**Kick-off: suction robot for full water tanks**

Our contract crews clean drinking-water tanks. Today they drain the tank or send a diver. We need a small remotely operated vehicle that vacuums the floor of a full tank while the operator watches from the surface. We expect to build 20 a year for our own crews and a few partner firms.

What it must do:
- Clean a lane at least 300 mm wide, at 0.15 m/s or more, over liner seams, without clouding the water.
- Leave the floor under the operator's control, to cross pipes and sills and to come back up.
- Give a live, lit picture ahead and astern.

What it must fit:
- Hatches of 800 x 500 mm. It is lowered level, on one rope or hook.
- Pipework in the tanks: no taller than 600 mm while cleaning, without its hose.
- Our surface pump, 30 m³/h at up to 0.5 bar of suction, through a 50 mm hose. The DN50 Guillemin half coupling that we stock for the robot's end has a G2 male thread.
- Our console: isolated 120 V DC over a 100 m tether, with 530 W at most at the robot's end. The van also has compressed air.

Loads and surroundings:
- 100 m of water (10 bar), IP68.
- The lifting point takes 400 N, which is the robot with a length of full hose. The pull may be upward or, when the hose swings the robot, along its length.
- Chlorinated drinking water. No bearing that is open to the water may need grease or oil.
- 16 kg at most in air, so that two people can carry it up a ladder in stages.

Money: parts and outside work under €8,000 a machine, and no more than €3,000 for tooling in all.

Crews repair these machines between jobs. Wear parts must come off without opening the electronics.

# The design

**What happens on the floor**

The pump sets the suction end. 30 m³/h is 8.3 litres a second. One port in the middle of a wide hood would leave the corners far from it, so I use two ports 200 mm apart, each with a 34 mm bore and half the flow. Their mouths stand 18 mm off the floor. Under each rim the water passes π x 34 x 18 = 1,920 mm², which gives 2.2 m/s. A W-shaped polyethylene vane runs from runner to runner, closes round the back of each port and carries a strip brush down to the floor. The lane between the runners is 364 mm wide. The two 38 mm hoses meet in a riser under the 50 mm coupling. The speed is 4.1 m/s in the hoses and 4.2 m/s in the coupling, so neither is the obvious place for grit to settle.

A hood fixed to the frame would rise and fall with the wheels, and its ends are only 2 mm off the floor. So the hood rides on its own four acetal rollers. An arm joins it to the frame, swinging 15° each way, and the hood rocks 10° on the arm. With 98 mm between the pins it can stay level over about 16 mm up or down. Stops keep it from dangling when the robot is lifted.

For travel I weigh a pure swimmer against wheels. A swimmer has to hold the hood down with thrust, and its propellers stir up the silt that it came to collect. Two driven wheels and a caster need no thrust while cleaning. A 24 V, 10 W gearmotor of 159:1 gives 2 N m, or 32 N at a 62.5 mm wheel radius, and 0.20 m/s. The hood should drag only about 3 N, so grip limits the pull and the motor does not.

At 16 kg, with a quarter on the caster, each drive wheel carries about 60 N. Hung straight on the gearhead's 6 mm shaft, 43 mm out, that makes 60 x 43 / 21 = 123 MPa and loads the gearhead's bearings. I put a 12 mm stainless shaft in two 6901 bearings instead. The outer one sees 60 x 36 / 14 = 154 N, against a static rating of about 1,400 N. Both drives share one dry tube across the skid.

**Getting off the floor**

I estimate 52 N of weight in water. A thruster in a vertical tunnel gives about 11 N, so thrust alone would take five of them. Fixed foam would lift the robot, but would also take the weight off the tyres. Air does both jobs: a bought 6.1 litre bag round the riser's neck lifts 60 N when full, and lies in an open printed cage when vented. Its air fitting is turned 40° to the right, because straight aft it would stand in the way of the hoisting rope. Four ducted thrusters along the hull steer and push, and the fifth stands in the tunnel and trims the height.

The vertical one blows down through the deck, so it stays off while the robot cleans.

**A swimming body on a plain skid**

I could build everything into one frame with several dry boxes. Instead the electronics, cameras and thrusters form a swimming vehicle, held on a folded skid by a saddle and strap in front and the ducts' feet behind. Wheels, hood and hoses then come off without opening a dry bay.

The hull is 6061 tube, 110 x 4 mm. At 10 bar the hoop stress is 1 x 110 / (2 x 4) = 14 MPa. The tunnel crosses it, leaving a bay at each end and 13.5 mm on either side for wires. Each bay's tray slides out with its dome ring.

The seals follow the speed. A wheel shaft turns at 31 rpm and rubs its lip at 0.02 m/s, so a 10 bar lip seal suits it. A 6 mm propeller shaft at 4,500 rpm would rub at 1.4 m/s under the same pressure. There I use magnets through a thin acetal cup, with only a static O-ring. They slip at about 0.3 N m, against a motor peak of 0.12 N m. The propeller needs 0.08 N m, which is 38 W from a 50 W motor, for an estimated 15 N in a duct.

The cameras sit behind both domes. The front one pans and tilts and the rear one tilts, on 0.2 N m servos. A camera's 8 g, even 20 mm off the axis, take only 0.002 N m. Four lamps light the front from the pods' noses, and three more sit under the deck's tail.

**Power and leads**

At 530 W the tether takes 4.9 A, and 109 V arrive through 100 m of 1.5 mm² conductors. A 500 W converter that accepts 66 to 160 V makes 24 V. It lies on an aluminium shoe drawn against the hull's wall, which the water cools. Motor and lamp wires run dry through the pods' webs. Three wet leads go to the wheels, the vertical thruster and the rear lamps, with plugs of 4, 3 and 2 pins so that none fits another's socket.

**Making twenty a year**

The tooling limit decides the processes. A mould for the ducts alone could use up the €3,000, so ducts, propellers, rims and the tunnel's guard are printed in PA12. The skid is 316 sheet, laser-cut and folded: 1.5 mm for the deck channel and 2.5 mm for the tower that carries the riser and the lifting bar. The hood is 5052 sheet. The hull, pods and riser start as stock tube and are welded, and the hull's seal seats are cut after welding because the heat moves them. One thruster unit is used five times and one lamp seven times, so small turned parts come in lots of 100 and 140.

Aluminium beside stainless steel in water will corrode, so the hull and the drive tube each carry a magnesium anode. Caster, arm and rollers run in acetal, and the propeller shafts in polymer bushes, all wetted by the tank's water.

**Lifting**

The eye stands over the bar behind the riser, 66 mm behind the drive axle. The drives weigh 2.4 kg at the axle, and the hanging hood with its arm 1.5 kg at 157 mm ahead of it. Behind it come the tower with hoses and bag, 2.8 kg at 29 mm, the vehicle, 5.2 kg at 143 mm, and the skid with caster and rear lamps, 2.0 kg at 156 mm. The centre of mass is then at (2.8 x 29 + 5.2 x 143 + 2.0 x 156 - 1.5 x 157) / 13.9 = 65 mm. The eye is about 200 mm over it. From an eye at 97 mm, 32 mm too far aft, the robot would hang about 9° nose down.

The handle is low at that place, so the bar lies only 5 mm over the tower. Pulled flatwise, the eye's foot carries 400 x 16 / (28 x 5² / 6) = 55 MPa. The tower sheet under the bar needs more care. With the eye 32 mm higher and the sheet single, it would carry an estimated 170 MPa against a yield of 205 MPa, and lifting gear should take twice its load without a lasting bend. The low eye cuts the lever over the uprights' feet from 91 to 59 mm, and a 2.5 mm plate welded inside each shoulder takes half the bending. That leaves 170 x 59 / 91 / 2 = 55 MPa, or 110 MPa at 800 N. Less what the shorter uprights and eye save, the plates add 0.7 N in water.

**Putting it together**

The skid comes first: saddle, arm, caster, drive tube and wheels. The thrusters, front lamps and trays are built on the bench and go into the welded hull, which is tested under vacuum. The vehicle is laid in its saddle, strapped down and plugged in. The tower slides over it from the front and takes four screws, then the hood is pinned on and the hoses are clamped. To reach a bay later, the ring screws come out and the ring is pried off by its two slots.

**Check against the brief**

- Lane: met, 364 mm.
- Speed: met at rated load, 0.20 m/s.
- Seams and clear water: to be tested. The hood has the travel, and no propeller need run.
- Leaving the floor: to be tested. 60 N of lift against 52 N leaves 8 N. An extra 0.8 kg in the same volume would use that up, so the robot must be weighed in water before the bag is ordered. I expect it to float about 8° nose up.
- Picture and light: met, ahead and astern.
- Hatch: met, 655 x 430 mm in plan.
- Lowered level: met by the summed masses without the hose, with the eye 1 mm from the centre of mass. Each kilogram of hose on the coupling would tilt it by 1.7°, so the hose must be tied to the rope. An error of 3.5 mm would tilt the robot by 1°, so the first machine is to be hung up and measured.
- Height: met, 530 mm with the bag vented. The full bag stands taller, but only while the robot floats.
- Coupling: met, with the G2 thread in the riser's collar.
- Pump: to be tested. The loss in the hoses at 30 m³/h has to stay under 0.5 bar, but a smooth 50 mm hose loses about 0.02 / 0.05 x 9 = 3.6 kPa a metre, so 14 m use it up. The crews must tell us its length; a longer one needs a wider bore or a stronger pump.
- Supply: to be tested. With every load at its peak I expect 530 W, which leaves no margin, so the controller must keep the thrusters from peaking together.
- 10 bar and IP68: to be tested. A plain tube like the hull buckles at about 80 bar, and a cup's floor carries 0.75 x 7.25² / 2² = 10 MPa of acetal's 60. The hull's stress round the tunnel must be worked out, and every seal needs its pressure test.
- Lifting 400 N: to be tested. The eye and the sheet under it hold on paper, also for a snatch of twice the load. The riser's foot and the tower's screws in the deck are still to be calculated. Before release a pull of 800 N, upward and along the robot, must leave no bend in the tower. Until then a full hose must be hoisted gently.
- No grease in open bearings: met. The gearheads' own grease sits behind the lip seals, so these are wear parts.
- Chlorinated drinking water: not shown. Wetted materials need their approvals, and chlorine attacks acetal, so the cups need a soak test or another plastic.
- Mass: my tally lies between 12 and 14 kg. Met, to be weighed.
- Repairs: met for wheels, hood, rollers, brush and hoses. Propeller bushes come out with the tail cone once the pod's two screws are backed out 3 mm, where they still hold the cup. Wheel bearings and gearmotors mean opening the drive tube, which holds no boards.
- Cost: not costed. Printing, folded sheet, stock tube and the repeated thruster and lamp serve it, but quotes must be summed against the €8,000 and the €3,000.

The main weakness is the hose. The coupling sits high on a light tricycle, and a steady pull of 5 to 7 N there may stall or tip it. The hose must float and be paid out slack. That stays open. 1 kg of steel ballast would weigh 8.6 N in water: it would take more than the 8 N of spare lift, and add only a sixth to the 52 N that hold the robot down. So the coupling must come lower, or ballast and bag grow together, and the crews have yet to say if they can keep the hose slack.

design.py (build123d, millimetres) builds the pieces and their assembly, and ends with product, the parts list, where each made piece names the folder of its shop programs. Its other words: bodies: what moves as one, the first standing still; joins: how the copies of a body hold; joints: a tree, each at 0 in the pose drawn; stops: copies that meet at the end of a range; rolls: how it runs on the floor; cables: drawn only; order: each copy with the way it comes from, and how far; show: about six seconds of the product at work; along: threaded on before the wire is fixed; slings: cloth or cord fast to two bodies; yearly: how many are made in a year; spec: the ratings, loads, sizes and flows of such a product; drives: what moves each axis. Part 1 of 4:

FILE: design.py
"""AspiROV tank cleaning robot: a swimming camera vehicle strapped on a wheeled suction skid.

x = 0 is the drive axle, the hood leads toward -x, and the left side is -y.
"""

from collections import namedtuple
from math import atan, cos, degrees, pi, radians, sin, tan

from build123d import *


def polar(radius, angle):
    return radius * cos(radians(angle)), radius * sin(radians(angle))


# A drilled hole: its mouth, its way in, drill and depth, then thread, reamer or countersink.
Drilled = namedtuple("Drilled", "at along d depth tap tap_depth ream countersink blind", defaults=(0, 0, 0, 0, False))
PITCH = {2: 0.4, 2.5: 0.45, 3: 0.5, 4: 0.7, 5: 0.8, 6: 1, 12: 1.5}  # ISO 261
TAP_DRILL = {2.5: 2.05, 3: 2.5, 4: 3.3, 5: 4.2, 6: 5, 12: 10.5}
CLEAR = {2: 2.4, 3: 3.4, 4: 4.5, 5: 5.5, 6: 6.6}  # ISO 273
CLINCH_HOLE = {3: 4.2, 4: 5.4}
TAPPING_PILOT = {2.2: 1.7, 2.9: 2.3}
UP, DOWN, AFT, AHEAD = (0, 0, 1), (0, 0, -1), (1, 0, 0), (-1, 0, 0)
SIDES = (-1, 1)


def tapped(at, along, size, depth, blind=False):
    """A tapped hole; a blind one is drilled two pitches deeper than its thread."""
    return Drilled(at, along, TAP_DRILL[size], depth + 2 * PITCH[size] * blind, size, depth, blind=blind)


def radial(radius, angle, z):
    """Mouth and way of a hole that runs toward the z axis."""
    return (*polar(radius, angle), z), (*polar(-1, angle), 0)


# Turned pieces are half sections of (diameter, z), up the outside and back down the bore.
# A third number breaks that corner: a chamfer, or a radius if it is negative.
# Grooves are (root diameter, from z, to z). Flat outlines are (x, y), with a corner radius.

EDGE_BREAK = 0.3  # brushed on the sheet pieces that are too long or too limp for the tumbler

# ---- Chassis
DECK_Z = 122
SKID_SHEET = 1.5
UNDER_DECK = DECK_Z - SKID_SHEET
CHASSIS_HALF = 105
CHASSIS_FRONT, CHASSIS_TAIL, CHASSIS_BOTTOM = -38, 287, 47
CHASSIS_BEND = 6
TAIL_SLANT, TAIL_RADIUS, TAIL_BLEND = 19, 65, (1, 5)  # the blend into the bend: how far under it, and its radius
AXLE_LOBE, LOBE_FOOT, LOBE_HEEL = 38, 20, 50  # behind the wheel
WASH_HOLE, ANODE_HOLE = 76, 26  # the vertical thruster comes out through the one, and a deep socket reaches the hull's anode through the other
GROMMET_HOLE, GROMMET_BORE, GROMMET_LIP = 22, 18, 1.5  # a lead passes with its 17 mm plug

# ---- Wheels
TYRE_D, TYRE_WIDTH, TYRE_SHOULDER = 125, 30, 7
AXLE_Z = TYRE_D / 2
WHEEL_Y = 129
RIM_D, RIM_SEAT, RIM_LIP = 65, 59, 2
RIM_SLOTS, RIM_SLOT_RADIUS, RIM_SLOT_SKEW, RIM_SLOT_SIZE = 6, 18, 55, (13, 3.5)
RIM_HUB_END, RIM_FLOOR = 12, 9

# ---- Wheel drives, along z from the gearhead's face; mostly inside the drive tube
GEARHEAD_Y = 86
GEARHEAD_D, GEARHEAD_LENGTH, GEARHEAD_PILOT, GEARHEAD_CIRCLE = 32, 36, 17, 26
WHEEL_MOTOR_D, WHEEL_MOTOR_LENGTH = 26, 44
GEAR_SHAFT_D, GEAR_SHAFT_END, GEAR_SHAFT_FLAT = 6, 19, 2.5
SQUARE = (45, 135, 225, 315)
CROSS = (0, 90, 180, 270)
TUBE_HALF = CHASSIS_HALF - SKID_SHEET
TUBE_D, TUBE_WAIST, TUBE_BORE, TUBE_SEAT, TUBE_CIRCLE = 70, 54, 48, 50, 60
LEAD_Y, LEAD_FLAT, LEAD_SEAT = 60, 33, 20
TUBE_END = [(TUBE_WAIST, 34), (TUBE_D, 48), (TUBE_D, TUBE_HALF, 0.5), (TUBE_SEAT + 1.5, TUBE_HALF), (TUBE_SEAT, TUBE_HALF - 2), (TUBE_SEAT, TUBE_HALF - 18), (TUBE_BORE, TUBE_HALF - 19)]
TUBE = [(d, -z, *edge) for d, z, *edge in TUBE_END[2::-1]] + TUBE_END + [(d, -z) for d, z in TUBE_END[:2:-1]]
TUBE_HOLES = [tapped((*polar(TUBE_CIRCLE / 2, a), s * TUBE_HALF), (0, 0, -s), 4, 11, True) for s in SIDES for a in SQUARE]
TUBE_PORTS = [tapped(*radial(LEAD_FLAT, a, s * LEAD_Y), 12, 11) for a, s in ((0, 1), (90, 1), (90, -1))]  # lead, test plug, anode
DRIVE_HOLE, DRIVE_PILOT_T = 52, SKID_SHEET - 0.2  # in the chassis; the O-ring, 50.8 across, passes clear of its edge
PLATE_D, PLATE_T, PLATE_CIRCLE = 46, 4, 39
MOTOR_PLATE = [(PLATE_D - 0.05, 0, 0.3), (PLATE_D - 0.05, PLATE_T, 0.5), (GEARHEAD_PILOT, PLATE_T), (GEARHEAD_PILOT, 0, 0.3)]
PLATE_HOLES = [Drilled((*polar(GEARHEAD_CIRCLE / 2, a), PLATE_T), DOWN, CLEAR[3], PLATE_T, countersink=6.9) for a in CROSS]
PLATE_HOLES += [Drilled((*polar(PLATE_CIRCLE / 2, a), PLATE_T), DOWN, CLEAR[3], PLATE_T) for a in SQUARE]
AXLE_D, BEARING_D, BEARING_WIDTH = 12, 24, 6  # ball bearing 6901
SEAL_D, SEAL_WIDTH = 22, 7  # shaft seal 12 x 22 x 7 in a DIN 3760 seat
BEARINGS_Z = (PLATE_T, 18)
BEARING_SEAT, BEARING_STOP = BEARING_D - 0.01, BEARINGS_Z[1] + BEARING_WIDTH + 0.1  # K7, and the end float
FLANGE_Z = CHASSIS_HALF - GEARHEAD_Y
FLANGE_T, SEAL_Z = 5, 26
NOSE_Z = SEAL_Z + SEAL_WIDTH
HOUSING = [(TUBE_SEAT - 0.06, 2, 0.5), (TUBE_SEAT - 0.06, FLANGE_Z - DRIVE_PILOT_T), (DRIVE_HOLE - 0.3, FLANGE_Z - DRIVE_PILOT_T, 0.3), (DRIVE_HOLE - 0.3, FLANGE_Z),
           (TUBE_D, FLANGE_Z, 0.5), (TUBE_D, FLANGE_Z + FLANGE_T, 0.5), (32, FLANGE_Z + FLANGE_T, -1), (32, NOSE_Z, 1),
           (SEAL_D, NOSE_Z, 0.5), (SEAL_D, SEAL_Z), (19, SEAL_Z), (19, BEARING_STOP), (BEARING_SEAT, BEARING_STOP), (BEARING_SEAT, PLATE_T, 0.3), (PLATE_D, PLATE_T), (PLATE_D, 2, 0.3)]
HOUSING_GROOVE = (46.8, 9, 11.65)  # O-ring 46 x 2
HOUSING_HOLES = [Drilled((*polar(TUBE_CIRCLE / 2, a), FLANGE_Z + FLANGE_T), DOWN, CLEAR[4], FLANGE_T) for a in SQUARE]
HOUSING_HOLES += [tapped((*polar(PLATE_CIRCLE / 2, a), PLATE_T), UP, 3, 7, True) for a in SQUARE]
AXLE_END = WHEEL_Y + RIM_FLOOR - GEARHEAD_Y
AXLE_COLLAR, AXLE_GRUB_Z, AXLE_PIN_Z, AXLE_PIN = 15, 14, 37, (3, 20)
AXLE_SEAT, AXLE_LAND, PIN_PRESS = AXLE_D + 0.01, AXLE_D - 0.06, 0.02  # m5 under the bearings
WHEEL_SHAFT = [(AXLE_SEAT, PLATE_T + 0.5, 0.5), (AXLE_SEAT, PLATE_T + BEARING_WIDTH), (AXLE_COLLAR, PLATE_T + BEARING_WIDTH, 0.3), (AXLE_COLLAR, BEARINGS_Z[1], 0.3), (AXLE_SEAT, BEARINGS_Z[1]),
               (AXLE_SEAT, SEAL_Z - 1.5), (AXLE_LAND, SEAL_Z - 1), (AXLE_LAND, AXLE_END, 0.8), (0, AXLE_END), (0, PLATE_T + 0.5)]
AXLE_SOCKET = Drilled((0, 0, PLATE_T + 0.5), UP, 5.8, 17, ream=GEAR_SHAFT_D, blind=True)
AXLE_THREAD = tapped((0, 0, AXLE_END), DOWN, 5, 9.5, True)
AXLE_HOLES = [tapped(*radial(AXLE_COLLAR / 2, 0, AXLE_GRUB_Z), 4, 5.5), Drilled(*radial(AXLE_D / 2, 0, AXLE_PIN_Z), 2.8, AXLE_D, ream=AXLE_PIN[0] - PIN_PRESS)]

# ---- Rim and tyre, along z from the middle of the wheel
TYRE_HALF, RIM_PIN_Z = TYRE_WIDTH / 2, GEARHEAD_Y + AXLE_PIN_Z - WHEEL_Y
RIM = [(24, RIM_PIN_Z - 2.5, 0.5), (24, 4, -2), (RIM_SEAT - 5, 4, -2), (RIM_SEAT - 5, -TYRE_HALF), (RIM_D, -TYRE_HALF, -0.8), (RIM_D, RIM_LIP - TYRE_HALF), (RIM_SEAT, RIM_LIP - TYRE_HALF),
       (RIM_SEAT, TYRE_HALF - RIM_LIP), (RIM_D, TYRE_HALF - RIM_LIP), (RIM_D, TYRE_HALF, -0.8), (RIM_SEAT - 1, TYRE_HALF, -1), (RIM_SEAT - 10, 7, -2), (22, 8.5, -3), (17, RIM_HUB_END, -1),
       (CLEAR[5], RIM_HUB_END), (CLEAR[5], RIM_FLOOR), (AXLE_D + 0.2, RIM_FLOOR), (AXLE_D + 0.2, RIM_PIN_Z - 2.5, 0.5)]
TYRE = [(RIM_D, -TYRE_HALF), (TYRE_D, -TYRE_HALF, -TYRE_SHOULDER), (TYRE_D, TYRE_HALF, -TYRE_SHOULDER), (RIM_D, TYRE_HALF), (RIM_D, TYRE_HALF - RIM_LIP), (RIM_SEAT, TYRE_HALF - RIM_LIP), (RIM_SEAT, RIM_LIP - TYRE_HALF), (RIM_D, RIM_LIP - TYRE_HALF)]

# ---- Pivot pins, shared by the caster and both ends of the hood arm
PIVOT_D, FORK_GAP, FORK_SHEET = 8, 31, 2
FORK_HALF = FORK_GAP / 2 + FORK_SHEET
PIN_D, PIN_GRIP = PIVOT_D - 0.2, 2 * FORK_HALF + 0.3
PIVOT_PIN = [(13, -2.5, 0.5), (13, 0, 0.3), (PIN_D, 0), (PIN_D, PIN_GRIP + 3, 0.6), (0, PIN_GRIP + 3), (0, -2.5)]
PIN_GROOVE = (6, PIN_GRIP, PIN_GRIP + 0.75)  # E-clip DIN 6799-6

# ---- Caster
CASTER_X, CASTER_TRAIL, CASTER_D, CASTER_WIDTH = 219, 24, 75, 24
CASTER_HUB = FORK_GAP / 2 - 0.4
CASTER_WHEEL = [(20, -CASTER_HUB, 0.5), (20, -CASTER_WIDTH / 2, -1), (CASTER_D, -CASTER_WIDTH / 2, -7), (CASTER_D, CASTER_WIDTH / 2, -7), (20, CASTER_WIDTH / 2, -1), (20, CASTER_HUB, 0.5), (PIVOT_D, CASTER_HUB), (PIVOT_D, -CASTER_HUB)]
FORK_TOP = 86  # the swivel is under the deck
FORK_LEG = [(-13, 0), (13, 0), (13, 5, 3), (34, 22, 12), (34, 54, 9), (14, 54, 9), (14, 29, 10), (-13, 8, 6)]
STEM_D, STEM_COLLAR, STEM_TOP, STEM_WASHER = 12, 3, 27.8, (18, 6.4, 1.6)
CASTER_STEM = [(22, 0, 0.5), (22, STEM_COLLAR, 0.3), (STEM_D - 0.2, STEM_COLLAR), (STEM_D - 0.2, STEM_TOP, 0.5), (0, STEM_TOP), (0, 0)]
STEM_THREADS = [tapped((0, 0, 0), UP, 6, 10, True), tapped((0, 0, STEM_TOP), DOWN, 6, 10, True)]
BLOCK_HEIGHT, BLOCK_SEAT = UNDER_DECK - FORK_TOP - STEM_COLLAR, STEM_TOP - STEM_COLLAR - 0.3
CASTER_BLOCK = [(44, 0, 1), (44, BLOCK_HEIGHT, 0.5), (20, BLOCK_HEIGHT, 0.5), (20, BLOCK_SEAT), (STEM_D, BLOCK_SEAT), (STEM_D, 0)]
BLOCK_SCREWS = [polar(16, a) for a in (60, 180, 300)]
BLOCK_HOLES = [tapped((x, y, BLOCK_HEIGHT), DOWN, 4, 12, True) for x, y in BLOCK_SCREWS]

# ---- Hood, from the middle of its top
HOOD_X, HOOD_Z, HOOD_LENGTH, HOOD_WIDTH, HOOD_SHEET = -187, 38, 195, 430, 2
HOOD_DEPTH, FRONT_LIP, FRONT_LIP_ANGLE = 21, 15.5, 118
END_X, END_Y, END_FOOT, END_WEB, END_WEB_TOP = 3.5, 192, 180, 162, 142
POST_X, POST_Y, POST_D = 46, 204, 8
POSTS = [(END_X + a * POST_X, s * POST_Y) for s in SIDES for a in SIDES]
SPACER_LENGTH = HOOD_DEPTH - 2 * HOOD_SHEET
SPACER = [(POST_D, 0, 0.3), (POST_D, SPACER_LENGTH, 0.3), (CLEAR[4], SPACER_LENGTH), (CLEAR[4], 0)]
# Under the hood, from its underside. A runner shuts each end to 2 off the floor, and carries a roller far to each side of the pin
RUNNER_X, RUNNER_T, RUNNER_GAP, RUNNER_TOE, RUNNER_RAMP, RUNNER_SCREW_DROP = (-86, 93.5), 10, 2, 10, 14, 7.5
HOOD_ROOM, LANE_HALF = HOOD_Z - HOOD_SHEET, END_Y - RUNNER_T
ROLLER_D, ROLLER_X, ROLLER_AXLE, ROLLER_PLAY = 30, 68, (6, 12), 0.2  # on the shoulder of an ISO 7379 screw
ROLLER_WIDTH = ROLLER_AXLE[1] - 0.6
ROLLER = [(ROLLER_D, 0, 1.5), (ROLLER_D, ROLLER_WIDTH, 1.5), (ROLLER_AXLE[0] + ROLLER_PLAY, ROLLER_WIDTH), (ROLLER_AXLE[0] + ROLLER_PLAY, 0)]
RUNNER_HOLES = [tapped((END_X + a * POST_X, -RUNNER_SCREW_DROP, RUNNER_T / 2), DOWN, 3, RUNNER_T) for a in SIDES]
ROLLER_HOLES = [tapped((a * ROLLER_X, ROLLER_D / 2 - HOOD_ROOM, RUNNER_T / 2), DOWN, 5, RUNNER_T) for a in SIDES]
# The vane is one W from runner to runner, closed round the back of each port, and a strip brush in its sole sweeps the floor:
# sediment and water have no way out of its two funnels but up the ports
PORT_X, PORT_Y = -8, 100
VANE_T, VANE_HEIGHT, VANE_ANGLE, VANE_BOW, VANE_NOSE, VANE_HALF = 10, 25, 45, 34, 11, LANE_HALF - 0.2  # radii to the middle of its wall
BRUSH_BACK, BRISTLES_T = (4, 6), 3  # wide and deep


def vane_x(y, offset=0):
    """Where the straight arms of the vane lie, offset toward their back."""
    return PORT_X + (VANE_BOW + offset) / sin(radians(VANE_ANGLE)) - abs(abs(y) - PORT_Y) / tan(radians(VANE_ANGLE))


VANE_SCREWS = [(vane_x(y), s * y) for s in SIDES for y in (30, 62, 138, 168)]
VANE_HOLES = [tapped((x, y, 0), DOWN, 3, 11, True) for x, y in VANE_SCREWS]
SKIRT_LENGTH, SKIRT_T, SKIRT_UP, SKIRT_DOWN, SKIRT_DROP, STRIP_WIDTH, STRIP_T = 2 * (LANE_HALF - 1), 2, 7, 16, 14, 12, 4  # 8 off the floor, clear of a liner's laps
SKIRT_SCREWS = [84 * k for k in range(-2, 3)]
STRIP_HOLES = [tapped((u, 0, STRIP_T), DOWN, 3, STRIP_T) for u in SKIRT_SCREWS]
HOOD_PIN_X, HOOD_PIN_RISE, LUG_TAB = 3, 9, 12

# ---- Hood arm, from its pivot on the skid
ARM_X, ARM_Z, ARM_WIDTH = -90, 74, FORK_GAP - 1
ARM_SWING, HOOD_ROCK = 15, 10
ARM_NOSE = (HOOD_X + HOOD_PIN_X - ARM_X, HOOD_Z + HOOD_PIN_RISE - ARM_Z)
STOP_X, STOP_Z, ARM_TOE = 16, 12.5, 16
TONGUE = STOP_Z * cos(radians(ARM_SWING)) - STOP_X * sin(radians(ARM_SWING)) - POST_D / 2
TOE_DROP = (HOOD_PIN_RISE - ARM_TOE * sin(radians(HOOD_ROCK))) / cos(radians(HOOD_ROCK))
ARM = [(23, TONGUE, 2), (11, TONGUE, 5.5), (2, 11, 8), *[(ARM_NOSE[0] + x, ARM_NOSE[1] + z, *r) for x, z, *r in ((-ARM_TOE, 6, 8), (-ARM_TOE, -TOE_DROP), (0, 1 - HOOD_PIN_RISE, 20), (ARM_TOE, -TOE_DROP))],
       (2, -11, 8), (11, -TONGUE, 5.5), (23, -TONGUE, 2)]
STOP_POST = [(POST_D, 0, 0.3), (POST_D, FORK_GAP, 0.3), (0, FORK_GAP), (0, 0)]
STOP_THREADS = [tapped((0, 0, 0), UP, 4, 8, True), tapped((0, 0, FORK_GAP), DOWN, 4, 8, True)]
BRACKET_WEB, BRACKET_SCREWS = (CHASSIS_FRONT, 6), (-31, -1)
BRACKET_LEG = [(BRACKET_WEB[0], 0), (BRACKET_WEB[1], 0), (BRACKET_WEB[1], 14, 4), (-24, 22, 15), (-64, 64, 8), (-73, 64, 8), (-97, 52.5, 11), (-108, 42.5, 11), (-82, 20, 8), (BRACKET_WEB[0], 9, 5)]

# ---- Nozzles and hoses
SPIGOT_D, SPIGOT_WALL = 38, 2  # for 38 mm suction hose
SPIGOT_BORE = SPIGOT_D - 2 * SPIGOT_WALL
GASKET_T, NOZZLE_FLANGE_D, NOZZLE_FLANGE_T, NOZZLE_SEAT, NOZZLE_LENGTH = 1, 61, 7, 2, 67
NOZZLE_SCREWS = [polar(25, a) for a in SQUARE]
PORT_MOUTH, PORT_HOLE = 18, SPIGOT_D + 0.6  # the flange reaches down through the hood, so that 30 m3/h sweep the floor at 2.2 m/s under its rim and 1.3 at the vane
SNOUT_END = PORT_MOUTH - HOOD_Z - GASKET_T
NOZZLE_FLANGE = [(SPIGOT_D, SNOUT_END, 0.6), (SPIGOT_D, 0), (NOZZLE_FLANGE_D, 0, 0.3), (NOZZLE_FLANGE_D, NOZZLE_FLANGE_T, 1), (SPIGOT_D + 0.2, NOZZLE_FLANGE_T, 0.5), (SPIGOT_D + 0.2, NOZZLE_SEAT),
                 (SPIGOT_BORE, NOZZLE_SEAT), (SPIGOT_BORE, SNOUT_END, 0.6)]
NOZZLE_HOLES = [Drilled((x, y, NOZZLE_FLANGE_T), DOWN, CLEAR[3], NOZZLE_FLANGE_T) for x, y in NOZZLE_SCREWS]
NOZZLE_TOP = HOOD_Z + GASKET_T + NOZZLE_SEAT + NOZZLE_LENGTH
HOSE_D, HOSE_ROOT, HOSE_BORE, HOSE_PITCH, HOSE_END = 44, 39.5, 36, 7.7, 42
CUFF_D, CUFF_GRIP, CUFF_SEAT, CUFF_SOCKET = 46, 21, 1.5, 8  # from the end of its spigot
CUFF = [(CUFF_D, -CUFF_GRIP, -0.8), (CUFF_D, CUFF_SOCKET, -0.8), (HOSE_END + 0.1, CUFF_SOCKET), (HOSE_END + 0.1, CUFF_SEAT), (SPIGOT_BORE, CUFF_SEAT), (SPIGOT_BORE, 0), (SPIGOT_D - 0.4, 0), (SPIGOT_D - 0.4, -CUFF_GRIP, 0.8)]
HOSE_RUN = [(-187, 101, 143), (-170, 105, 162), (-146, 111, 171), (-112, 119, 170), (-69, 126, 163), (-16, 129, 160), (19, 129, 167), (48, 129, 183), (71, 129, 208), (81, 129, 242), (80, 129, 277), (69, 122, 307), (50, 102, 330)]
CLAMP_WIDTH, CLAMP_T = 18, 0.8

# ---- Tower, from the top of its nose
TOWER_Z, TOWER_HALF, TOWER_CROWN, TOWER_SLOPE, TOWER_SHEET = 327, 104, 40, 30, 2.5
TOWER_NOSE, SHOULDER_NOSE, TOWER_HORN, TOWER_FRONT, TOWER_REAR = -51, -44, 21, 37, 110
TOWER_FOOT_Y = 82
TOWER_SCREWS = [(x, s * 92) for s in SIDES for x in (42, 98)]
TOWER_HOLE, TOWER_PITCH, TOWER_FIRST_HOLE, TOWER_ROWS = 5, 24, (50, 136), 7
SHOULDER_PITCH, SHOULDER_FIRST_HOLE, SHOULDER_FLARE = 18, (98, 11), (20, 56)  # down the slope
FLARE_Z, FLARE_LENGTH, FLARE_ANGLE = (149, 273), 11, 60
HANDLE_SLOT = (62, 14)  # from x, wide
LIFT_X, LIFT_Z, LIFT_HALF, LIFT_D, LIFT_WALL, LIFT_DRAIN = 66, 342, 57, 20, 2, 6  # over the centre of mass
UPRIGHT_WIDTH, UPRIGHT_FOOT, UPRIGHT_SHEET = 26, 24, TOWER_SHEET
SHOULDER_PLATE = (50, 60)  # along x and down the slope; it doubles the sheet under an upright
EYE_D, EYE_HOLE, EYE_RISE, EYE_T = 28, 15, 16, 5  # a full hose swings the robot nose down, and 400 N then bend the eye flatwise at 55 MPa, and the doubled tower sheet under the uprights at about as much

# ---- Riser, from its foot
RISER_X, RISER_D, RISER_BORE, RISER_LENGTH = -12, 75, 67, 134
RISER_FLOOR_T = 6
RISER_FLOOR = [(RISER_BORE - 0.3, 0, 0.8), (RISER_BORE - 0.3, RISER_FLOOR_T, 0.5), (0, RISER_FLOOR_T), (0, 0)]
RISER_SCREWS = [polar(27, a) for a in SQUARE]
RISER_FLOOR_HOLES = [tapped((x, y, 0), UP, 4, RISER_FLOOR_T) for x, y in RISER_SCREWS]
STUB_Z, STUB_AZIMUTH, STUB_DIP, STUB_START, STUB_END = 51, 62, 22, 30, 77
STUB_D, STUB_SEAT = 40, STUB_END - CUFF_GRIP - 1
STUB_HOLE = STUB_D + 0.3
RISER_STUB = [(STUB_D, STUB_START - 10), (STUB_D, STUB_SEAT, 0.3), (SPIGOT_D, STUB_SEAT), (SPIGOT_D, STUB_END, 0.6), (SPIGOT_BORE, STUB_END), (SPIGOT_BORE, STUB_START - 10)]
COLLAR_Z, COLLAR_SOCKET, COLLAR_HEIGHT, COLLAR_D, COLLAR_SCREW_Z = 118, 16, 41, 83, 8  # collar and hose coupling
COLLAR_ANGLES, COLLAR_SHOULDER, NECK_D = (60, 180, 300), 29, 70
LOCK_ANGLES, LOCK_Z, LOCK_SCREW = (0, 120, 240), 22, (4, 12)  # set screws keep the hose from unscrewing the coupling
G2_D, G2_PITCH, G2_CORE, G2_LENGTH = 59.6, 2.309, 56.8, 23  # ISO 228 G2
RISER_COLLAR = [(COLLAR_D, 0, 1), (COLLAR_D, COLLAR_SHOULDER, 2), (NECK_D, COLLAR_SHOULDER), (NECK_D, COLLAR_HEIGHT, 1), (G2_D, COLLAR_HEIGHT, 0.8), (G2_D, COLLAR_SOCKET), (RISER_D + 0.4, COLLAR_SOCKET), (RISER_D + 0.4, 0, 0.8)]
COLLAR_HOLES = [Drilled(*radial(COLLAR_D / 2, a, COLLAR_SCREW_Z), CLEAR[4], 5) for a in COLLAR_ANGLES] + [tapped(*radial(COLLAR_D / 2, a, LOCK_Z), LOCK_SCREW[0], 13.5) for a in LOCK_ANGLES]
RISER_HOLES = [tapped(*radial(RISER_D / 2, a, COLLAR_Z + COLLAR_SCREW_Z), 4, 4.5) for a in COLLAR_ANGLES]

# ---- Air ballast, from the collar's shoulder: a ring bag that lies pleated in an open cage, drawn vented, as it is while the robot cleans
# Filled, two lobes 120 across and 310 high stand up out of the cage, left and right of the hose. They hold 6.1 litres and lift 60 N against the robot's 52 N in water,
# end 18 ahead of the hoist line, and pull straight up on the neck, high over the centre of mass. Vented to the surface, the water flattens them and their shock cords draw them back in:
# 0.23 m2 of 0.25 cloth, 58 cm3, in a room of 200 cm3.
CAGE_D, CAGE_HEIGHT, CAGE_WALL, CAGE_DRAINS = 132, 25, 2, (12, 6, 53)  # drains: how many, across, on what radius
CAGE = [(CAGE_D, 0, -6), (CAGE_D, CAGE_HEIGHT, -0.8), (CAGE_D - 2 * CAGE_WALL, CAGE_HEIGHT, -0.8), (CAGE_D - 2 * CAGE_WALL, CAGE_WALL, -4), (NECK_D + 0.3, CAGE_WALL), (NECK_D + 0.3, 0, 0.5)]
BAG_D, BAG_TOP, BAG_COLLAR, BAG_THROAT, BAG_ROUND, BAG_WALL, BAG_STRETCH = CAGE_D - 2 * CAGE_WALL - 0.4, CAGE_HEIGHT - 1, 19, 80, 5, 2, 1.5
BAG_BOSS, BAG_VALVE, BAG_VALVE_ANGLE, BAG_BOSS_Z = (12, 4), (14, 7), 180, 13  # across and high: the air inlet, and the relief valve that opens at 0.2 bar

# ---- Hull, along z from its middle; angles run from the top toward the left
HULL_X, HULL_Z, HULL_D, HULL_BORE, HULL_HALF = 137, 201, 110, 102, 169
HULL_SEAT, SEAT_DEPTH, RIM_SCREW = 103, 18, 4.5
# Every seal bore is relieved past its screw holes: the O-ring passes them untouched, and is squeezed only on the lead-in behind them
RELIEF_DEPTH, HULL_RELIEF, HULL_LEAD_IN = 7, 104.4, 2  # 20 degrees
STEP_DEPTH = RELIEF_DEPTH - 0.5
HULL_END = [(HULL_D, HULL_HALF, 0.5), (HULL_RELIEF, HULL_HALF, 0.3), (HULL_RELIEF, HULL_HALF - RELIEF_DEPTH), (HULL_SEAT, HULL_HALF - RELIEF_DEPTH - HULL_LEAD_IN),
            (HULL_SEAT, HULL_HALF - SEAT_DEPTH), (HULL_BORE, HULL_HALF - SEAT_DEPTH - 1)]
HULL = [(HULL_D, -HULL_HALF, 0.5), *HULL_END, *[(d, -z, *edge) for d, z, *edge in HULL_END[:0:-1]]]
RING_ANGLES = (0, 120, 240)
POD_RADIUS, POD_ANGLES = 90, (66, 114, -66, -114)
WAY_X, WAY_D, LINER_BORE = 104, 9.5, 8  # dry way from hull to pod, which takes the welding jig's pin, and passes the lamp's plug and the motor's bullet plugs
WEB_X, WEB_T = (74, 174), 14
BRICK_X, DRAW_PITCH, DRAW_SEAT = 246, 30, (12, 0.5)  # the converter, and the spot faces of the two screws that draw its shoe on the wall
DRAW_X = [BRICK_X + s * DRAW_PITCH / 2 for s in SIDES]
KEY_X, KEY_SIZE, KEY_DEPTH = 223, (30, 8), 1.5  # a keyway in each side sets the ducts in line with the pods
PORTS = {"tether": (262, 0), "depth": (272, 90), "test": (272, -90), "wheels": (58, -40), "lift": (82, 25), "lamps": (82, -25), "anode": (70, 180)}  # x, angle
BOSS_HOLE, BOSS_D, BOSS_HEIGHT, BOSS_SPIGOT = 18, 22, 5, 4
PORT_BOSS = [(BOSS_HOLE - 0.1, -BOSS_SPIGOT, 0.5), (BOSS_HOLE - 0.1, 0), (BOSS_D, 0), (BOSS_D, BOSS_HEIGHT, 0.5), (0, BOSS_HEIGHT), (0, -BOSS_SPIGOT)]
BOSS_THREAD = tapped((0, 0, BOSS_HEIGHT), DOWN, 12, BOSS_HEIGHT + BOSS_SPIGOT)
HULL_HOLES = [Drilled(*radial(HULL_D / 2, a, s * (HULL_HALF - RIM_SCREW)), CLEAR[3], 5) for s in SIDES for a in RING_ANGLES]
HULL_PORTS = [Drilled(*radial(HULL_D / 2, a, WAY_X - HULL_X), WAY_D, 6) for a in POD_ANGLES]
HULL_PORTS += [Drilled(*radial(HULL_D / 2, 180, x - HULL_X), CLEAR[5], 5) for x in DRAW_X]
HULL_PORTS += [Drilled(*radial(HULL_D / 2, a, x - HULL_X), BOSS_HOLE, 7) for x, a in PORTS.values()]
TUNNEL_D, TUNNEL_BORE, TUNNEL_BOTTOM, TUNNEL_TOP, GUARD_SCREW_DROP = 75, 67, 131, 266, 5
TUNNEL_HOLE, TUNNEL_LENGTH = TUNNEL_D + 0.3, TUNNEL_TOP - TUNNEL_BOTTOM
TUNNEL_HOLES = [Drilled(*radial(TUNNEL_D / 2, a, z), CLEAR[3], 5) for z in (GUARD_SCREW_DROP, TUNNEL_LENGTH - GUARD_SCREW_DROP) for a in (90, 270)]
LUG_X, LUG_Z, LUG_RADIUS, LUG_T = 11, 271, 15, 3
HANDLE_T, HANDLE_TOP, HANDLE_BAR, HANDLE_POST = 10, 340, 20, (193, 222)
HANDLE_GAP, HANDLE_UNDER, HANDLE_FOOT, HANDLE_KNEE = HANDLE_T + 0.6, HANDLE_TOP - HANDLE_BAR, HULL_Z + HULL_D / 2 + 1.5, (104, 112)
HANDLE = [(LUG_X - 19, LUG_Z + 2, 9), (LUG_X + 4, HANDLE_FOOT - 2, 9), (HANDLE_KNEE[1], HANDLE_UNDER, 20), (HANDLE_POST[0], HANDLE_UNDER, 14), (HANDLE_POST[0], HANDLE_FOOT, 3),
          (HANDLE_POST[1], HANDLE_FOOT, 3), (HANDLE_POST[1], HANDLE_TOP, 16), (HANDLE_KNEE[0], HANDLE_TOP, 30)]
LUG_FOOT = HULL_Z + ((HULL_D / 2) ** 2 - (HANDLE_GAP / 2) ** 2) ** 0.5
ANCHOR_HOLES = [(197, 330, 5), (213, 329, 5), (208, 314, 9), (210, 291, 5)]  # the tether's braid is tied here

# ---- Domes, along z from the hull's end
DOME_D, DOME_WALL, DOME_Z, DOME_SEAT, DOME_FLANGE = 98, 4, 15, 8, (103, 3.5)
RING_BORE, RING_DEPTH, NUT_THREAD, NUT_PITCH = 82, 17, 106, 1
DOME_SPIGOT = DOME_D - 2 * DOME_WALL - 0.2
RING_STEP, RING_FLANGE, PRY_FLAT = HULL_RELIEF - 0.1, 2, 52.5  # a flat in each side of the flange is a slot for a blade, to pry the ring out
END_RING = [(HULL_SEAT - 0.1, -RING_DEPTH, 1), (HULL_SEAT - 0.1, -STEP_DEPTH - HULL_LEAD_IN), (RING_STEP, -STEP_DEPTH), (RING_STEP, 0), (HULL_D, 0, 0.3), (HULL_D, RING_FLANGE, 0.3),
            (NUT_THREAD, RING_FLANGE), (NUT_THREAD, DOME_SEAT, 0.7), (DOME_SPIGOT, DOME_SEAT), (DOME_SPIGOT, DOME_Z, 0.7), (RING_BORE, DOME_Z, 0.5), (RING_BORE, -RING_DEPTH, 0.5)]
RING_GROOVE, DOME_GROOVE, RING_RELIEF = (99, -14.15, -11), (86.8, 10, 12.65), (104.5, RING_FLANGE, 3.6)  # O-rings 98 x 2.5 and 86 x 2
TRAY_SCREWS = [polar(45.7, a) for a in (145, 215)]
RING_HOLES = [tapped(*radial(RING_STEP / 2, a, -RIM_SCREW), 3, 6.2, True) for a in RING_ANGLES] + [tapped((x, y, -RING_DEPTH), UP, 3, 7, True) for x, y in TRAY_SCREWS]
NUT_LIP = DOME_SEAT + DOME_FLANGE[1]
DOME_NUT = [(HULL_D, 2.3, 0.3), (HULL_D, NUT_LIP + 2, 1.2), (DOME_D + 0.6, NUT_LIP + 2, 0.3), (DOME_D + 0.6, NUT_LIP), (NUT_THREAD, NUT_LIP), (NUT_THREAD, 2.3, 0.3)]
NUT_HOLES = [Drilled((*polar(51.4, a), NUT_LIP + 2), DOWN, 2, 2) for a in SQUARE]  # for a pin spanner

# ---- Thrusters, along z from the pod's mouth
POD_D, POD_BORE, POD_SEAT, POD_FRONT, POD_REAR = 35, 30, 31, 36, 198
WEB_GAP = POD_RADIUS - (HULL_D + POD_D) / 2
POD_LENGTH, PLUG_DEPTH, POD_SCREW_ANGLES = POD_REAR - POD_FRONT, 14, (90, -90)  # a key reaches both with the tower on
POD_RELIEF, POD_LEAD_IN = 32, 1.4  # 20 degrees
POD_MOUTH = [(POD_D, 0, 0.4), (POD_RELIEF, 0, 0.3), (POD_RELIEF, -RELIEF_DEPTH), (POD_SEAT, -RELIEF_DEPTH - POD_LEAD_IN), (POD_SEAT, -PLUG_DEPTH - 2), (POD_BORE, -PLUG_DEPTH - 2)]
CARRIER_SEAT = 24  # the rear seat is bored on past the motor carrier's rim, since the raw tube beside the web's welds is not true
POD = [(POD_D, -POD_LENGTH, 0.4), *POD_MOUTH[:-2], (POD_SEAT, -CARRIER_SEAT), (POD_BORE, -CARRIER_SEAT), *[(d, -POD_LENGTH - z, *edge) for d, z, *edge in POD_MOUTH[:0:-1]]]
POD_HOLES = [Drilled(*radial(POD_D / 2, a, z), CLEAR[3], 3.5) for z in (-RIM_SCREW, RIM_SCREW - POD_LENGTH) for a in POD_SCREW_ANGLES]
POD_HOLES += [Drilled(*radial(POD_D / 2, 180, WAY_X - POD_REAR), WAY_D, 5)]
WEB_BAR = 22
WEB_HOLES = [Drilled((0, 0, WEB_BAR / 2), DOWN, WAY_D, WEB_BAR)]
PLUG_D, PLUG_STEP, PLUG_GROOVE = POD_SEAT - 0.1, POD_RELIEF - 0.1, (28.6, -12, -10)  # O-ring 28 x 1.5
PLUG = [(PLUG_D, -PLUG_DEPTH, 0.4), (PLUG_D, -STEP_DEPTH - POD_LEAD_IN), (PLUG_STEP, -STEP_DEPTH), (PLUG_STEP, 0)]
CAN_THREAD, CAN_PITCH, CAN_FLANGE, CAN_SOCKET, CAN_WALL, CAN_END = 27, 1, 2, 19, (17, 14.5), -36.5  # M27 x 1, tightened by hand to 1.5 N m
CAN_THREAD_END = -20
CAN = [(CAN_WALL[0], CAN_END, 0.5), (CAN_WALL[0], CAN_THREAD_END, -0.5), (CAN_THREAD, CAN_THREAD_END, 0.7), (CAN_THREAD, -PLUG_DEPTH), *PLUG, (34, 0), (34, CAN_FLANGE, 1),
       (CAN_SOCKET, CAN_FLANGE, 0.5), (CAN_SOCKET, -8), (CAN_WALL[1], -8, 0.5), (CAN_WALL[1], CAN_END + 2), (0, CAN_END + 2), (0, CAN_END)]
CAN_RELIEF = (25.6, -PLUG_DEPTH - 1.6, -PLUG_DEPTH)
CAN_HOLES = [tapped(*radial(PLUG_STEP / 2, a, -RIM_SCREW), 3, 7) for a in POD_SCREW_ANGLES]
MOTOR_D, MOTOR_LENGTH, MOTOR_FACE, MOTOR_PILOT, MOTOR_SCREW_Y = 28, 32, -49, 10, 9.5
MOTOR_SHAFT_D, MOTOR_SHAFT_FLAT, CARRIER_FLOOR, CARRIER_D, CARRIER_BORE, GRUB_Z = 4, 1.6, -46.5, POD_BORE - 1, 26, -42.5
CARRIER_THREAD_END, CARRIER_RIM = -21, POD_BORE - 0.2  # the rim lies in the pod's bored seat; only the slimmer body enters the raw tube
CARRIER = [(CARRIER_D, MOTOR_FACE, 0.5), (CARRIER_D, CARRIER_THREAD_END - 2), (CARRIER_RIM, CARRIER_THREAD_END - 1), (CARRIER_RIM, -PLUG_DEPTH, 0.2),
           (CAN_THREAD, -PLUG_DEPTH, 0.2), (CAN_THREAD, CARRIER_THREAD_END), (CARRIER_BORE, CARRIER_THREAD_END), (CARRIER_BORE, CARRIER_FLOOR), (MOTOR_PILOT, CARRIER_FLOOR), (MOTOR_PILOT, MOTOR_FACE)]
CARRIER_HOLES = [Drilled((0, s * MOTOR_SCREW_Y, MOTOR_FACE), UP, CLEAR[3], CARRIER_FLOOR - MOTOR_FACE) for s in SIDES] + [Drilled(*radial(CARRIER_D / 2, 0, GRUB_Z), 5, 3)]
# A set screw keys the carrier on the can against the motor's torque, ahead and astern. Its hole is drilled and tapped at assembly, through both
# once they are tight, and ends blind in the can's dry side; the pod's bore keeps the screw in
CARRIER_LOCK, CARRIER_LOCK_Z, CARRIER_LOCK_TOP = (3, 3), -17, CARRIER_RIM / 2 - 0.2
CARRIER_LOCK_HOLE = tapped(*radial(CARRIER_RIM / 2, 0, CARRIER_LOCK_Z), CARRIER_LOCK[0], 2.5)
CAN_LOCK_HOLE = tapped(*radial(CAN_THREAD / 2, 0, CARRIER_LOCK_Z), CARRIER_LOCK[0], 2.6, True)
MAGNET_Z, MAGNET_LENGTH, OUTER_MAGNET, INNER_MAGNET = -33.5, 12, (22, 18), (13, 8)  # they slip at about 0.3 N m
MAGNET_END = MAGNET_Z + MAGNET_LENGTH
ROTOR_HUB, ROTOR_BACK, ROTOR_ROOM = 12, -39.5, 20
OUTER_ROTOR = [(ROTOR_HUB, -45.5, 0.4), (ROTOR_HUB, ROTOR_BACK), (25, ROTOR_BACK, 0.5), (25, MAGNET_END, 0.2), (OUTER_MAGNET[0] + 0.06, MAGNET_END, 0.3), (OUTER_MAGNET[0] + 0.06, MAGNET_Z), (ROTOR_ROOM, MAGNET_Z), (ROTOR_ROOM, CAN_END - 1), (MOTOR_SHAFT_D, CAN_END - 1), (MOTOR_SHAFT_D, -45.5)]
ROTOR_HOLES = [tapped(*radial(ROTOR_HUB / 2, 0, GRUB_Z), 3, 5)]
# The cone's nose carries the front bush right behind the magnet: the bushes may wear 0.4 before the magnet nears the cup
CONE_END, CONE_STEP, CONE_NOSE, NOSE_D = 24, -7.6, -19, 12.5
BUSH, BUSH_PRESS = (6, 8, 12, 6), 0.04  # bore, outside, flange, length; pressed in, its bore closes by 0.03
TAIL_CONE = [(NOSE_D, CONE_NOSE, 0.5), (NOSE_D, CONE_STEP), (CAN_SOCKET - 0.06, CONE_STEP, 0.5), (CAN_SOCKET - 0.06, CAN_FLANGE), (30, CAN_FLANGE), (30, CAN_FLANGE + 1), (14, CONE_END), (BUSH[1], CONE_END), (BUSH[1], CONE_NOSE)]
# Air leaves the cup, and water flushes it, round the nose, through its cross holes, between the bushes and out at the cone's flanks
CONE_HOLES = [Drilled((s * 9.7, 0, 17), (-s * cos(radians(20)), 0, -sin(radians(20))), 2.5, 7.3) for s in SIDES]
CONE_HOLES += [Drilled(*radial(NOSE_D / 2, a, CONE_STEP - 2.4), 2.5, 3.5) for a in (0, 180)]
CONE_HOLES += [Drilled(*radial(CAN_SOCKET / 2, a, -RIM_SCREW), 3.2, 2.7, blind=True) for a in POD_SCREW_ANGLES]  # the pod screws' tips pin the cone
JOURNAL_D, PROP_PIN_Z, PROP_PIN, PROP_SHAFT_END = BUSH[0] - 0.12, 27.8, (2, 10), 38
PROP_COLLAR_Z, PROP_WASHER_Z = CONE_NOSE - 1.2, CONE_END + 1.2
PROP_SHAFT = [(INNER_MAGNET[1] - 0.06, MAGNET_Z, 0.4), (INNER_MAGNET[1] - 0.06, MAGNET_END), (10, MAGNET_END), (10, PROP_COLLAR_Z, 0.2), (JOURNAL_D, PROP_COLLAR_Z), (JOURNAL_D, PROP_SHAFT_END, 0.3), (0, PROP_SHAFT_END), (0, MAGNET_Z)]
PROP_THREAD = tapped((0, 0, PROP_SHAFT_END), DOWN, 3, 6.5, True)
PROP_SHAFT_HOLES = [Drilled(*radial(JOURNAL_D / 2, 0, PROP_PIN_Z), 1.85, JOURNAL_D, ream=PROP_PIN[0] - PIN_PRESS)]
PROP_D, PROP_PITCH, PROP_BLADES, PROP_HUB, BLADE_T = 61, 37, 3, (14, 27, 40.5), 2  # at 0.08 N m: 15 N at 4500 rpm in a duct, 11 N in the tunnel
BLADE, BLADE_EDGE = [(4.5, 9), (13, 17), (21, 24), (27, 22), (31, 13)], 0.8  # radius, chord
# The vertical thruster stands propeller up, so that no air stays in its cup. Its lead is drawn in through the slack gland, plugged on the motor at the pod's mouth,
# and drawn back as the motor goes in; then the gland is tightened
MOTOR_BACK, MOTOR_PLUG, PLUG_ROOM, LIFT_POD_END = MOTOR_FACE - MOTOR_LENGTH, (10, 5, 11), 17, 9
LIFT_POD_LENGTH = PLUG_ROOM + LIFT_POD_END - MOTOR_BACK
LIFT_POD = [(POD_D, -LIFT_POD_LENGTH, 1), *POD_MOUTH, (POD_BORE, LIFT_POD_END - LIFT_POD_LENGTH), (0, LIFT_POD_END - LIFT_POD_LENGTH), (0, -LIFT_POD_LENGTH)]
LIFT_POD_PORT = tapped((0, 0, -LIFT_POD_LENGTH), UP, 12, LIFT_POD_END)
SPIDER_SCREW_X = 13
LIFT_POD_HOLES = POD_HOLES[:2] + [tapped((s * SPIDER_SCREW_X, 0, -LIFT_POD_LENGTH), UP, 3, 5.8, True) for s in SIDES]
GUARD_DEPTH, GUARD_TOP, GUARD_SPOKE, GUARD_BORE = 10, 2, 6, 64
GUARD_HUB = [(18, 3 - GUARD_DEPTH, 1), (18, GUARD_TOP, -3), (6, GUARD_TOP + 7, -3), (0, GUARD_TOP + 7), (0, 3 - GUARD_DEPTH)]
RING_PILOTS = [Drilled(*radial(TUNNEL_BORE / 2, a, -GUARD_SCREW_DROP), TAPPING_PILOT[2.9], 10.5) for a in (90, 270)]
LIFT_MOUTH_Z = TUNNEL_TOP - GUARD_DEPTH - PROP_HUB[2] - 2.5
SPIDER_FLANGE, SPIDER_CUP, SPIDER_FLOOR_T, SPIDER_RIBS, SPIDER_HOOP = 73, 40, 3, 60, 6  # from the tunnel's lower end
SPIDER_SEAT = LIFT_MOUTH_Z - LIFT_POD_LENGTH - TUNNEL_BOTTOM

# ---- Ducts, from their front on the hull's axis
DUCT_X, DUCT_LENGTH = 212, 40
DUCT = [(72, 0, -1.5), (72, 16, -60), (68.5, DUCT_LENGTH, -1), (63.5, DUCT_LENGTH, -1), (63.5, 8, -20), (65.5, 0, -1.3)]
BAND_T, BAND_X, SADDLE_END, SADDLE_EDGE, BRIDGE, DUCT_MOUTH = 4, (-13, 3), 32, 42, (70, 97, 26), 66
GUSSET, GUSSET_T = [(BAND_X[0], HULL_D / 2), (BAND_X[1], HULL_D / 2), (BAND_X[1], BRIDGE[1]), (BAND_X[0], BRIDGE[0] + 12, 10)], 7
EAR_ROOT, EAR_WIDTH, EAR_SCREW_X, EAR_SCREW_Z, EAR_SEAT, EAR_FOOT_Y = 40, 37, -6, 64, 15, 30
EAR_GAP, EAR_POCKET = HANDLE_T + 1, 8.4  # across the flats, for an M5 nut
HANDLE_HOLES = [(LUG_X, LUG_Z, CLEAR[6]), (DUCT_X + EAR_SCREW_X, HULL_Z + EAR_SCREW_Z, CLEAR[5]), *ANCHOR_HOLES]

# ---- Lamps, along z from the pod's front
LAMP_HEAD, LAMP_FLOOR, LAMP_FLANGE, LAMP_BORE, LED_D, LED_WIRE = 9, -1, 1.5, 27, 20, (-11.5, 3)
LAMP_THREAD, LAMP_PITCH, LAMP_RELIEF = 34, 1, (32.6, LAMP_FLANGE, LAMP_FLANGE + 1.6)  # M34 x 1, for the bezel
LED_SCREWS = [polar(8, a) for a in SQUARE[::2]]
LAMP_BODY = [*PLUG, (POD_D, 0), (POD_D, LAMP_FLANGE), (LAMP_THREAD, LAMP_FLANGE), (LAMP_THREAD, LAMP_HEAD, 0.7), (LAMP_BORE + 0.8, LAMP_HEAD), (LAMP_BORE, LAMP_HEAD - 1.1), (LAMP_BORE, LAMP_FLOOR), (0, LAMP_FLOOR), (0, -PLUG_DEPTH)]
LAMP_HOLES = [tapped(*radial(PLUG_STEP / 2, a, -RIM_SCREW), 3, 5.3, True) for a in POD_SCREW_ANGLES] + [tapped((x, y, LAMP_FLOOR), DOWN, 2.5, 5.5, True) for x, y in LED_SCREWS]
LAMP_HOLES += [Drilled((LED_WIRE[0], 0, -PLUG_DEPTH), UP, LED_WIRE[1], PLUG_DEPTH + LAMP_FLOOR)]
LAMP_SOCKET_Z = -PLUG_DEPTH - 2

LAMP_SOCKET = [(6, LAMP_SOCKET_Z, 0.4), (6, -PLUG_DEPTH), (LED_WIRE[1] - 0.1, -PLUG_DEPTH), (LED_WIRE[1] - 0.1, LAMP_FLOOR + 1), (0, LAMP_FLOOR + 1), (0, LAMP_SOCKET_Z)]  # potted in: a flooded lamp leaves the pod dry
LENS_BACK, LENS_FLANGE, LENS_TOP, LENS_D, LENS_DOME, LENS_GROOVE = 4, LAMP_HEAD + 2, 15, 32, 28, (24.6, 5.5, 7.5)  # O-ring 24 x 1.5
LAMP_LENS = [(LAMP_BORE - 0.2, LENS_BACK, 0.3), (LAMP_BORE - 0.2, LAMP_HEAD), (LENS_D, LAMP_HEAD), (LENS_D, LENS_FLANGE), (LENS_DOME, LENS_FLANGE), (LENS_DOME, LENS_FLANGE + 1), (14, LENS_TOP, -28), (0, LENS_TOP), (0, LENS_BACK)]
BEZEL_D, BEZEL_BACK, BEZEL_FRONT = 37, LAMP_FLANGE + 0.3, LENS_FLANGE + 1.5
LAMP_BEZEL = [(BEZEL_D, BEZEL_BACK, 0.3), (BEZEL_D, BEZEL_FRONT, 1), (LENS_DOME + 0.4, BEZEL_FRONT, 0.3), (LENS_DOME + 0.4, LENS_FLANGE), (LAMP_THREAD, LENS_FLANGE), (LAMP_THREAD, BEZEL_BACK, 0.3)]

# ---- Three rear lamps in a bar under the tail of the deck, along z from its face
BAR_X, BAR_Z, BAR_HALF, BAR_T, BAR_BORE_DEPTH, BAR_WAY_Z = 275, 100, 84, 30, 22, -19
BAR_CHAMFER, BAR_LEAD_IN = 0.3, (POD_RELIEF - POD_SEAT) / 2 / tan(radians(30))
BAR_LAMPS, BAR_SCREWS = (-58, 0, 58), [(s * 29, -8) for s in SIDES]
BAR_TOP, BAR_PORT = UNDER_DECK - BAR_Z, (BAR_LAMPS[2] + LED_WIRE[0], 0)
BAR_HOLES = [Drilled((s * BAR_HALF, 0, BAR_WAY_Z), (-s, 0, 0), TAP_DRILL[12], BAR_HALF - 12, 12, 15, blind=True) for s in SIDES]
BAR_HOLES += [tapped((*BAR_PORT, -BAR_T), UP, 12, 11, True)] + [tapped((x, BAR_TOP, z), (0, -1, 0), 4, 12, True) for x, z in BAR_SCREWS]
BAR_HOLES += [Drilled((x, -POD_D / 2, -RIM_SCREW), (0, 1, 0), CLEAR[3], 3.5) for x in BAR_LAMPS]
GROMMETS = [(4, LEAD_Y), (44, LEAD_Y), (44, -LEAD_Y)]

# ---- Saddle and strap
SADDLE_X, SADDLE_T, SADDLE_HALF, SADDLE_HEIGHT, SADDLE_SCREW_Y, STRAP_SCREW_Y = -16, 12, 73, 50, 40, 65
STRAP_T, STRAP_DRAW = 1, 1.5
SADDLE_HOLES = [tapped((s * SADDLE_SCREW_Y, 0, 0), (0, 1, 0), 4, 12, True) for s in SIDES] + [tapped((s * STRAP_SCREW_Y, SADDLE_HEIGHT, 0), (0, -1, 0), 4, 12, True) for s in SIDES]

# ---- The two bays, from the hull's end with x outward
TRAY_TOP, TRAY_SHEET, TRAY_HALF, TRAY_END, TRAY_RIM = -14, 2, 45, -124, 49.7
BOARD_X, BOARD_SIZE, BOARD_T, BOARD_LIFT = -76, (92, 84), 1.6, 6
BOARD_SCREWS = [(a * 42, b * 38) for a in SIDES for b in SIDES]
DRIVER_X, GAP_PAD = -25, (20, 70, 7)  # the row of thruster drivers, from the board's middle, and the soft pad that is squeezed under it and takes their heat to the tray
# The converter is a DOSA half brick: its pins stand in two rows between its screws, and are soldered in the power board, which lies on its four corner pads
BRICK, BRICK_ROW, BRICK_PAD, BRICK_PIN = (61, 58, 12.7), 24.15, 0.5, 4.6
BRICK_SCREWS = [(a * 25.4, b * BRICK_ROW) for a in SIDES for b in SIDES]
# x, y and diameter of pins 1 to 9, which run anticlockwise as seen on the baseplate; they point up here
BRICK_PINS = [(x, -BRICK_ROW, 1) for x in (17.78, 7.62, -7.62, -17.78)] + [(x, BRICK_ROW, 2 if abs(x) > 10 else 1) for x in (-17.78, -7.62, 0, 7.62, 17.78)]
POWER_BOARD, PIN_PLAY = ((-57, 33), 68), 0.4  # along x from the brick's middle, and wide
POWER_SOCKETS = {"tether": (-48.5, -24), "24 V": (-47, 24)}  # at the front edge, under the board
# The baseplate lies in paste on a shoe, and the shoe in paste on the hull's wall, where two sealed screws draw it down from outside.
# Even with 0.3 of paste all over, 45 W of loss warm the baseplate only 22 K over the water
SHOE_TOP, SHOE_WIDTH, SHOE_RADIUS = -36, 60, HULL_BORE / 2 - 0.05
SHOE_HOLES = [tapped((x, y, SHOE_TOP), DOWN, 3, 9) for x, y in BRICK_SCREWS] + [tapped((x - BRICK_X, 0, -SHOE_RADIUS), UP, 5, 9, True) for x in DRAW_X]
POWER_BOARD_Z, BONDED_SEAL = SHOE_TOP + BRICK[2] + BRICK_PAD, (10, 5.2, 1)
MOUNT_SCREW_Y, MOUNT_SCREW_Z = 10, -29.5
SERVO_BODY, SERVO_BELOW, SERVO_ABOVE, SERVO_HOLES, SERVO_TAB, HORN_TOP = ((-5.5, 16.5), 9), 11, 5, (-8, 19), 1.2, 8.5
PAN_SEAT, TILT_SEAT, MOUNT_WALL = -29, 24, 5.5
HORN_ARM, HORN_POCKET, HORN_PLATE = 7, 1.5, 3.5
CAMERA_SIZE, CAMERA_BACK, CAMERA_SCREW, CRADLE_BACK = 22, -7, 8.5, 5
CAMERA_SWING = 60
COMPASS_AT, COMPASS_SIZE, COMPASS_SCREW = (13, -25, 10), (14, 22), 8.5  # in the rear dome, 100 from the converter; the paired supply leads make under 0.5 uT there
# Sockets on the two boards, from the board's middle
DRIVE_SOCKETS = {"thruster 1": (-39, 27), "thruster 2": (-39, 13.5), "thruster 5": (-39, 0), "thruster 4": (-39, -13.5), "thruster 3": (-39, -27),
                 "lamp 1": (-15, 38), "lamp 2": (-24, 38), "lamp 3": (-15, -38), "lamp 4": (-24, -38), "rear lamps": (-6, -38),
                 "power": (20, -30), "link": (19, 35), "skid": (38, -10), "pan": (38, -26), "camera": (38, 8), "tilt": (38, 19)}
CONTROL_SOCKETS = {"link": (-12, -36), "tether": (37, 0), "depth": (28, -33), "rear tilt": (28, 24), "rear camera": (28, -20), "heading": (39, -24)}
# Wet leads, from the hull's boss; no plug fits another's connector
WetLead = namedtuple("WetLead", "port pins d")
WET_LEADS = {"Skid": WetLead("wheels", 4, 5.5), "Lift": WetLead("lift", 3, 4), "Bar": WetLead("lamps", 2, 3.5)}
CONTACT_Z, PLUG_TAIL = 12, 30


# ======== Features that many pieces share


def outline(points, plane=Plane.XY):
    """A flat outline with its corner radii."""
    with BuildSketch(plane) as flat:
        Polygon(*[p[:2] for p in points], align=None)
        for x, y, radius in (p for p in points if len(p) > 2):
            fillet(flat.vertices().sort_by_distance((x, y, 0))[0], radius)
    return flat.sketch


def half_section(points, *grooves):
    """The half section of a turned piece, with its chamfers, radii and grooves."""
    with BuildSketch(Plane.XZ) as section:
        Polygon(*[(p[0] / 2, p[1]) for p in points], align=None)
        for d, z, size in (p for p in points if len(p) > 2):
            corner = section.vertices().sort_by_distance((d / 2, z, 0))[0]
            chamfer(corner, size) if size > 0 else fillet(corner, -size)
        for root, low, high in grooves:
            with Locations((root / 2, low)):
                Rectangle(4, high - low, align=Align.MIN, mode=Mode.SUBTRACT)
    return section.sketch


def rod(d, low, high, at=(0, 0), mode=Mode.ADD):
    with Locations((*at, low)):
        Cylinder(d / 2, high - low, align=(Align.CENTER, Align.CENTER, Align.MIN), mode=mode)


def block(xs, ys, zs, mode=Mode.ADD):
    with Locations((min(xs), min(ys), min(zs))):
        Box(abs(xs[1] - xs[0]), abs(ys[1] - ys[0]), abs(zs[1] - zs[0]), align=Align.MIN, mode=mode)


def drill(*holes):
    """Cuts drilled holes; a thread is drawn at its major diameter."""
    for hole in holes:
        steps = [(hole.ream or hole.d, hole.depth)]
        if hole.tap:
            steps = [(hole.tap, hole.tap_depth)] + steps * hole.blind
        elif hole.ream and hole.blind:
            steps = [(hole.ream, hole.depth - 1), (hole.d, hole.depth)]
        with Locations(Plane(hole.at, z_dir=hole.along)):
            for d, depth in steps:
                rod(d, -0.5, depth, mode=Mode.SUBTRACT)
            if hole.blind:
                with Locations((0, 0, hole.depth)):
                    Cone(hole.d / 2, 0, hole.d / 2 / tan(radians(59)), align=(Align.CENTER, Align.CENTER, Align.MIN), mode=Mode.SUBTRACT)
            if hole.countersink:
                Cone(hole.countersink / 2, 0, hole.countersink / 2, align=(Align.CENTER, Align.CENTER, Align.MIN), mode=Mode.SUBTRACT)


def panel(plane, points, thickness):
    """A flat stretch of sheet that lies on plane."""
    extrude(outline(points, plane), thickness, dir=plane.z_dir)


def oblong(xs, ys):
    return [(xs[0], ys[0]), (xs[1], ys[0]), (xs[1], ys[1]), (xs[0], ys[1])]


def rounded(points, radius, corners=(0, 1, 2, 3)):
    return [(*p, radius) if k in corners else p for k, p in enumerate(points)]


def pierce(plane, spots, d, thickness):
    for spot in spots:
        with Locations(plane):
            rod(d, -0.1, thickness + 0.1, spot, Mode.SUBTRACT)


def fold(plane, reach, span, angle, radius, thickness):
    """Bends the sheet on plane at y = reach, up if angle is positive. Gives the plane of the next panel."""
    way = plane.x_dir if angle > 0 else -plane.x_dir
    centre = plane.from_local_coords((0, reach, thickness + radius if angle > 0 else -radius))
    edge = plane.from_local_coords((0, reach, 0))
    revolve(outline(oblong(span, (0, thickness)), Plane(edge, plane.x_dir, -plane.y_dir)), Axis(centre, way), abs(angle))
    turn = Axis((0, 0, 0), way)
    return Plane(centre + (edge - centre).rotate(turn, abs(angle)), plane.x_dir, plane.z_dir.rotate(turn, abs(angle)))
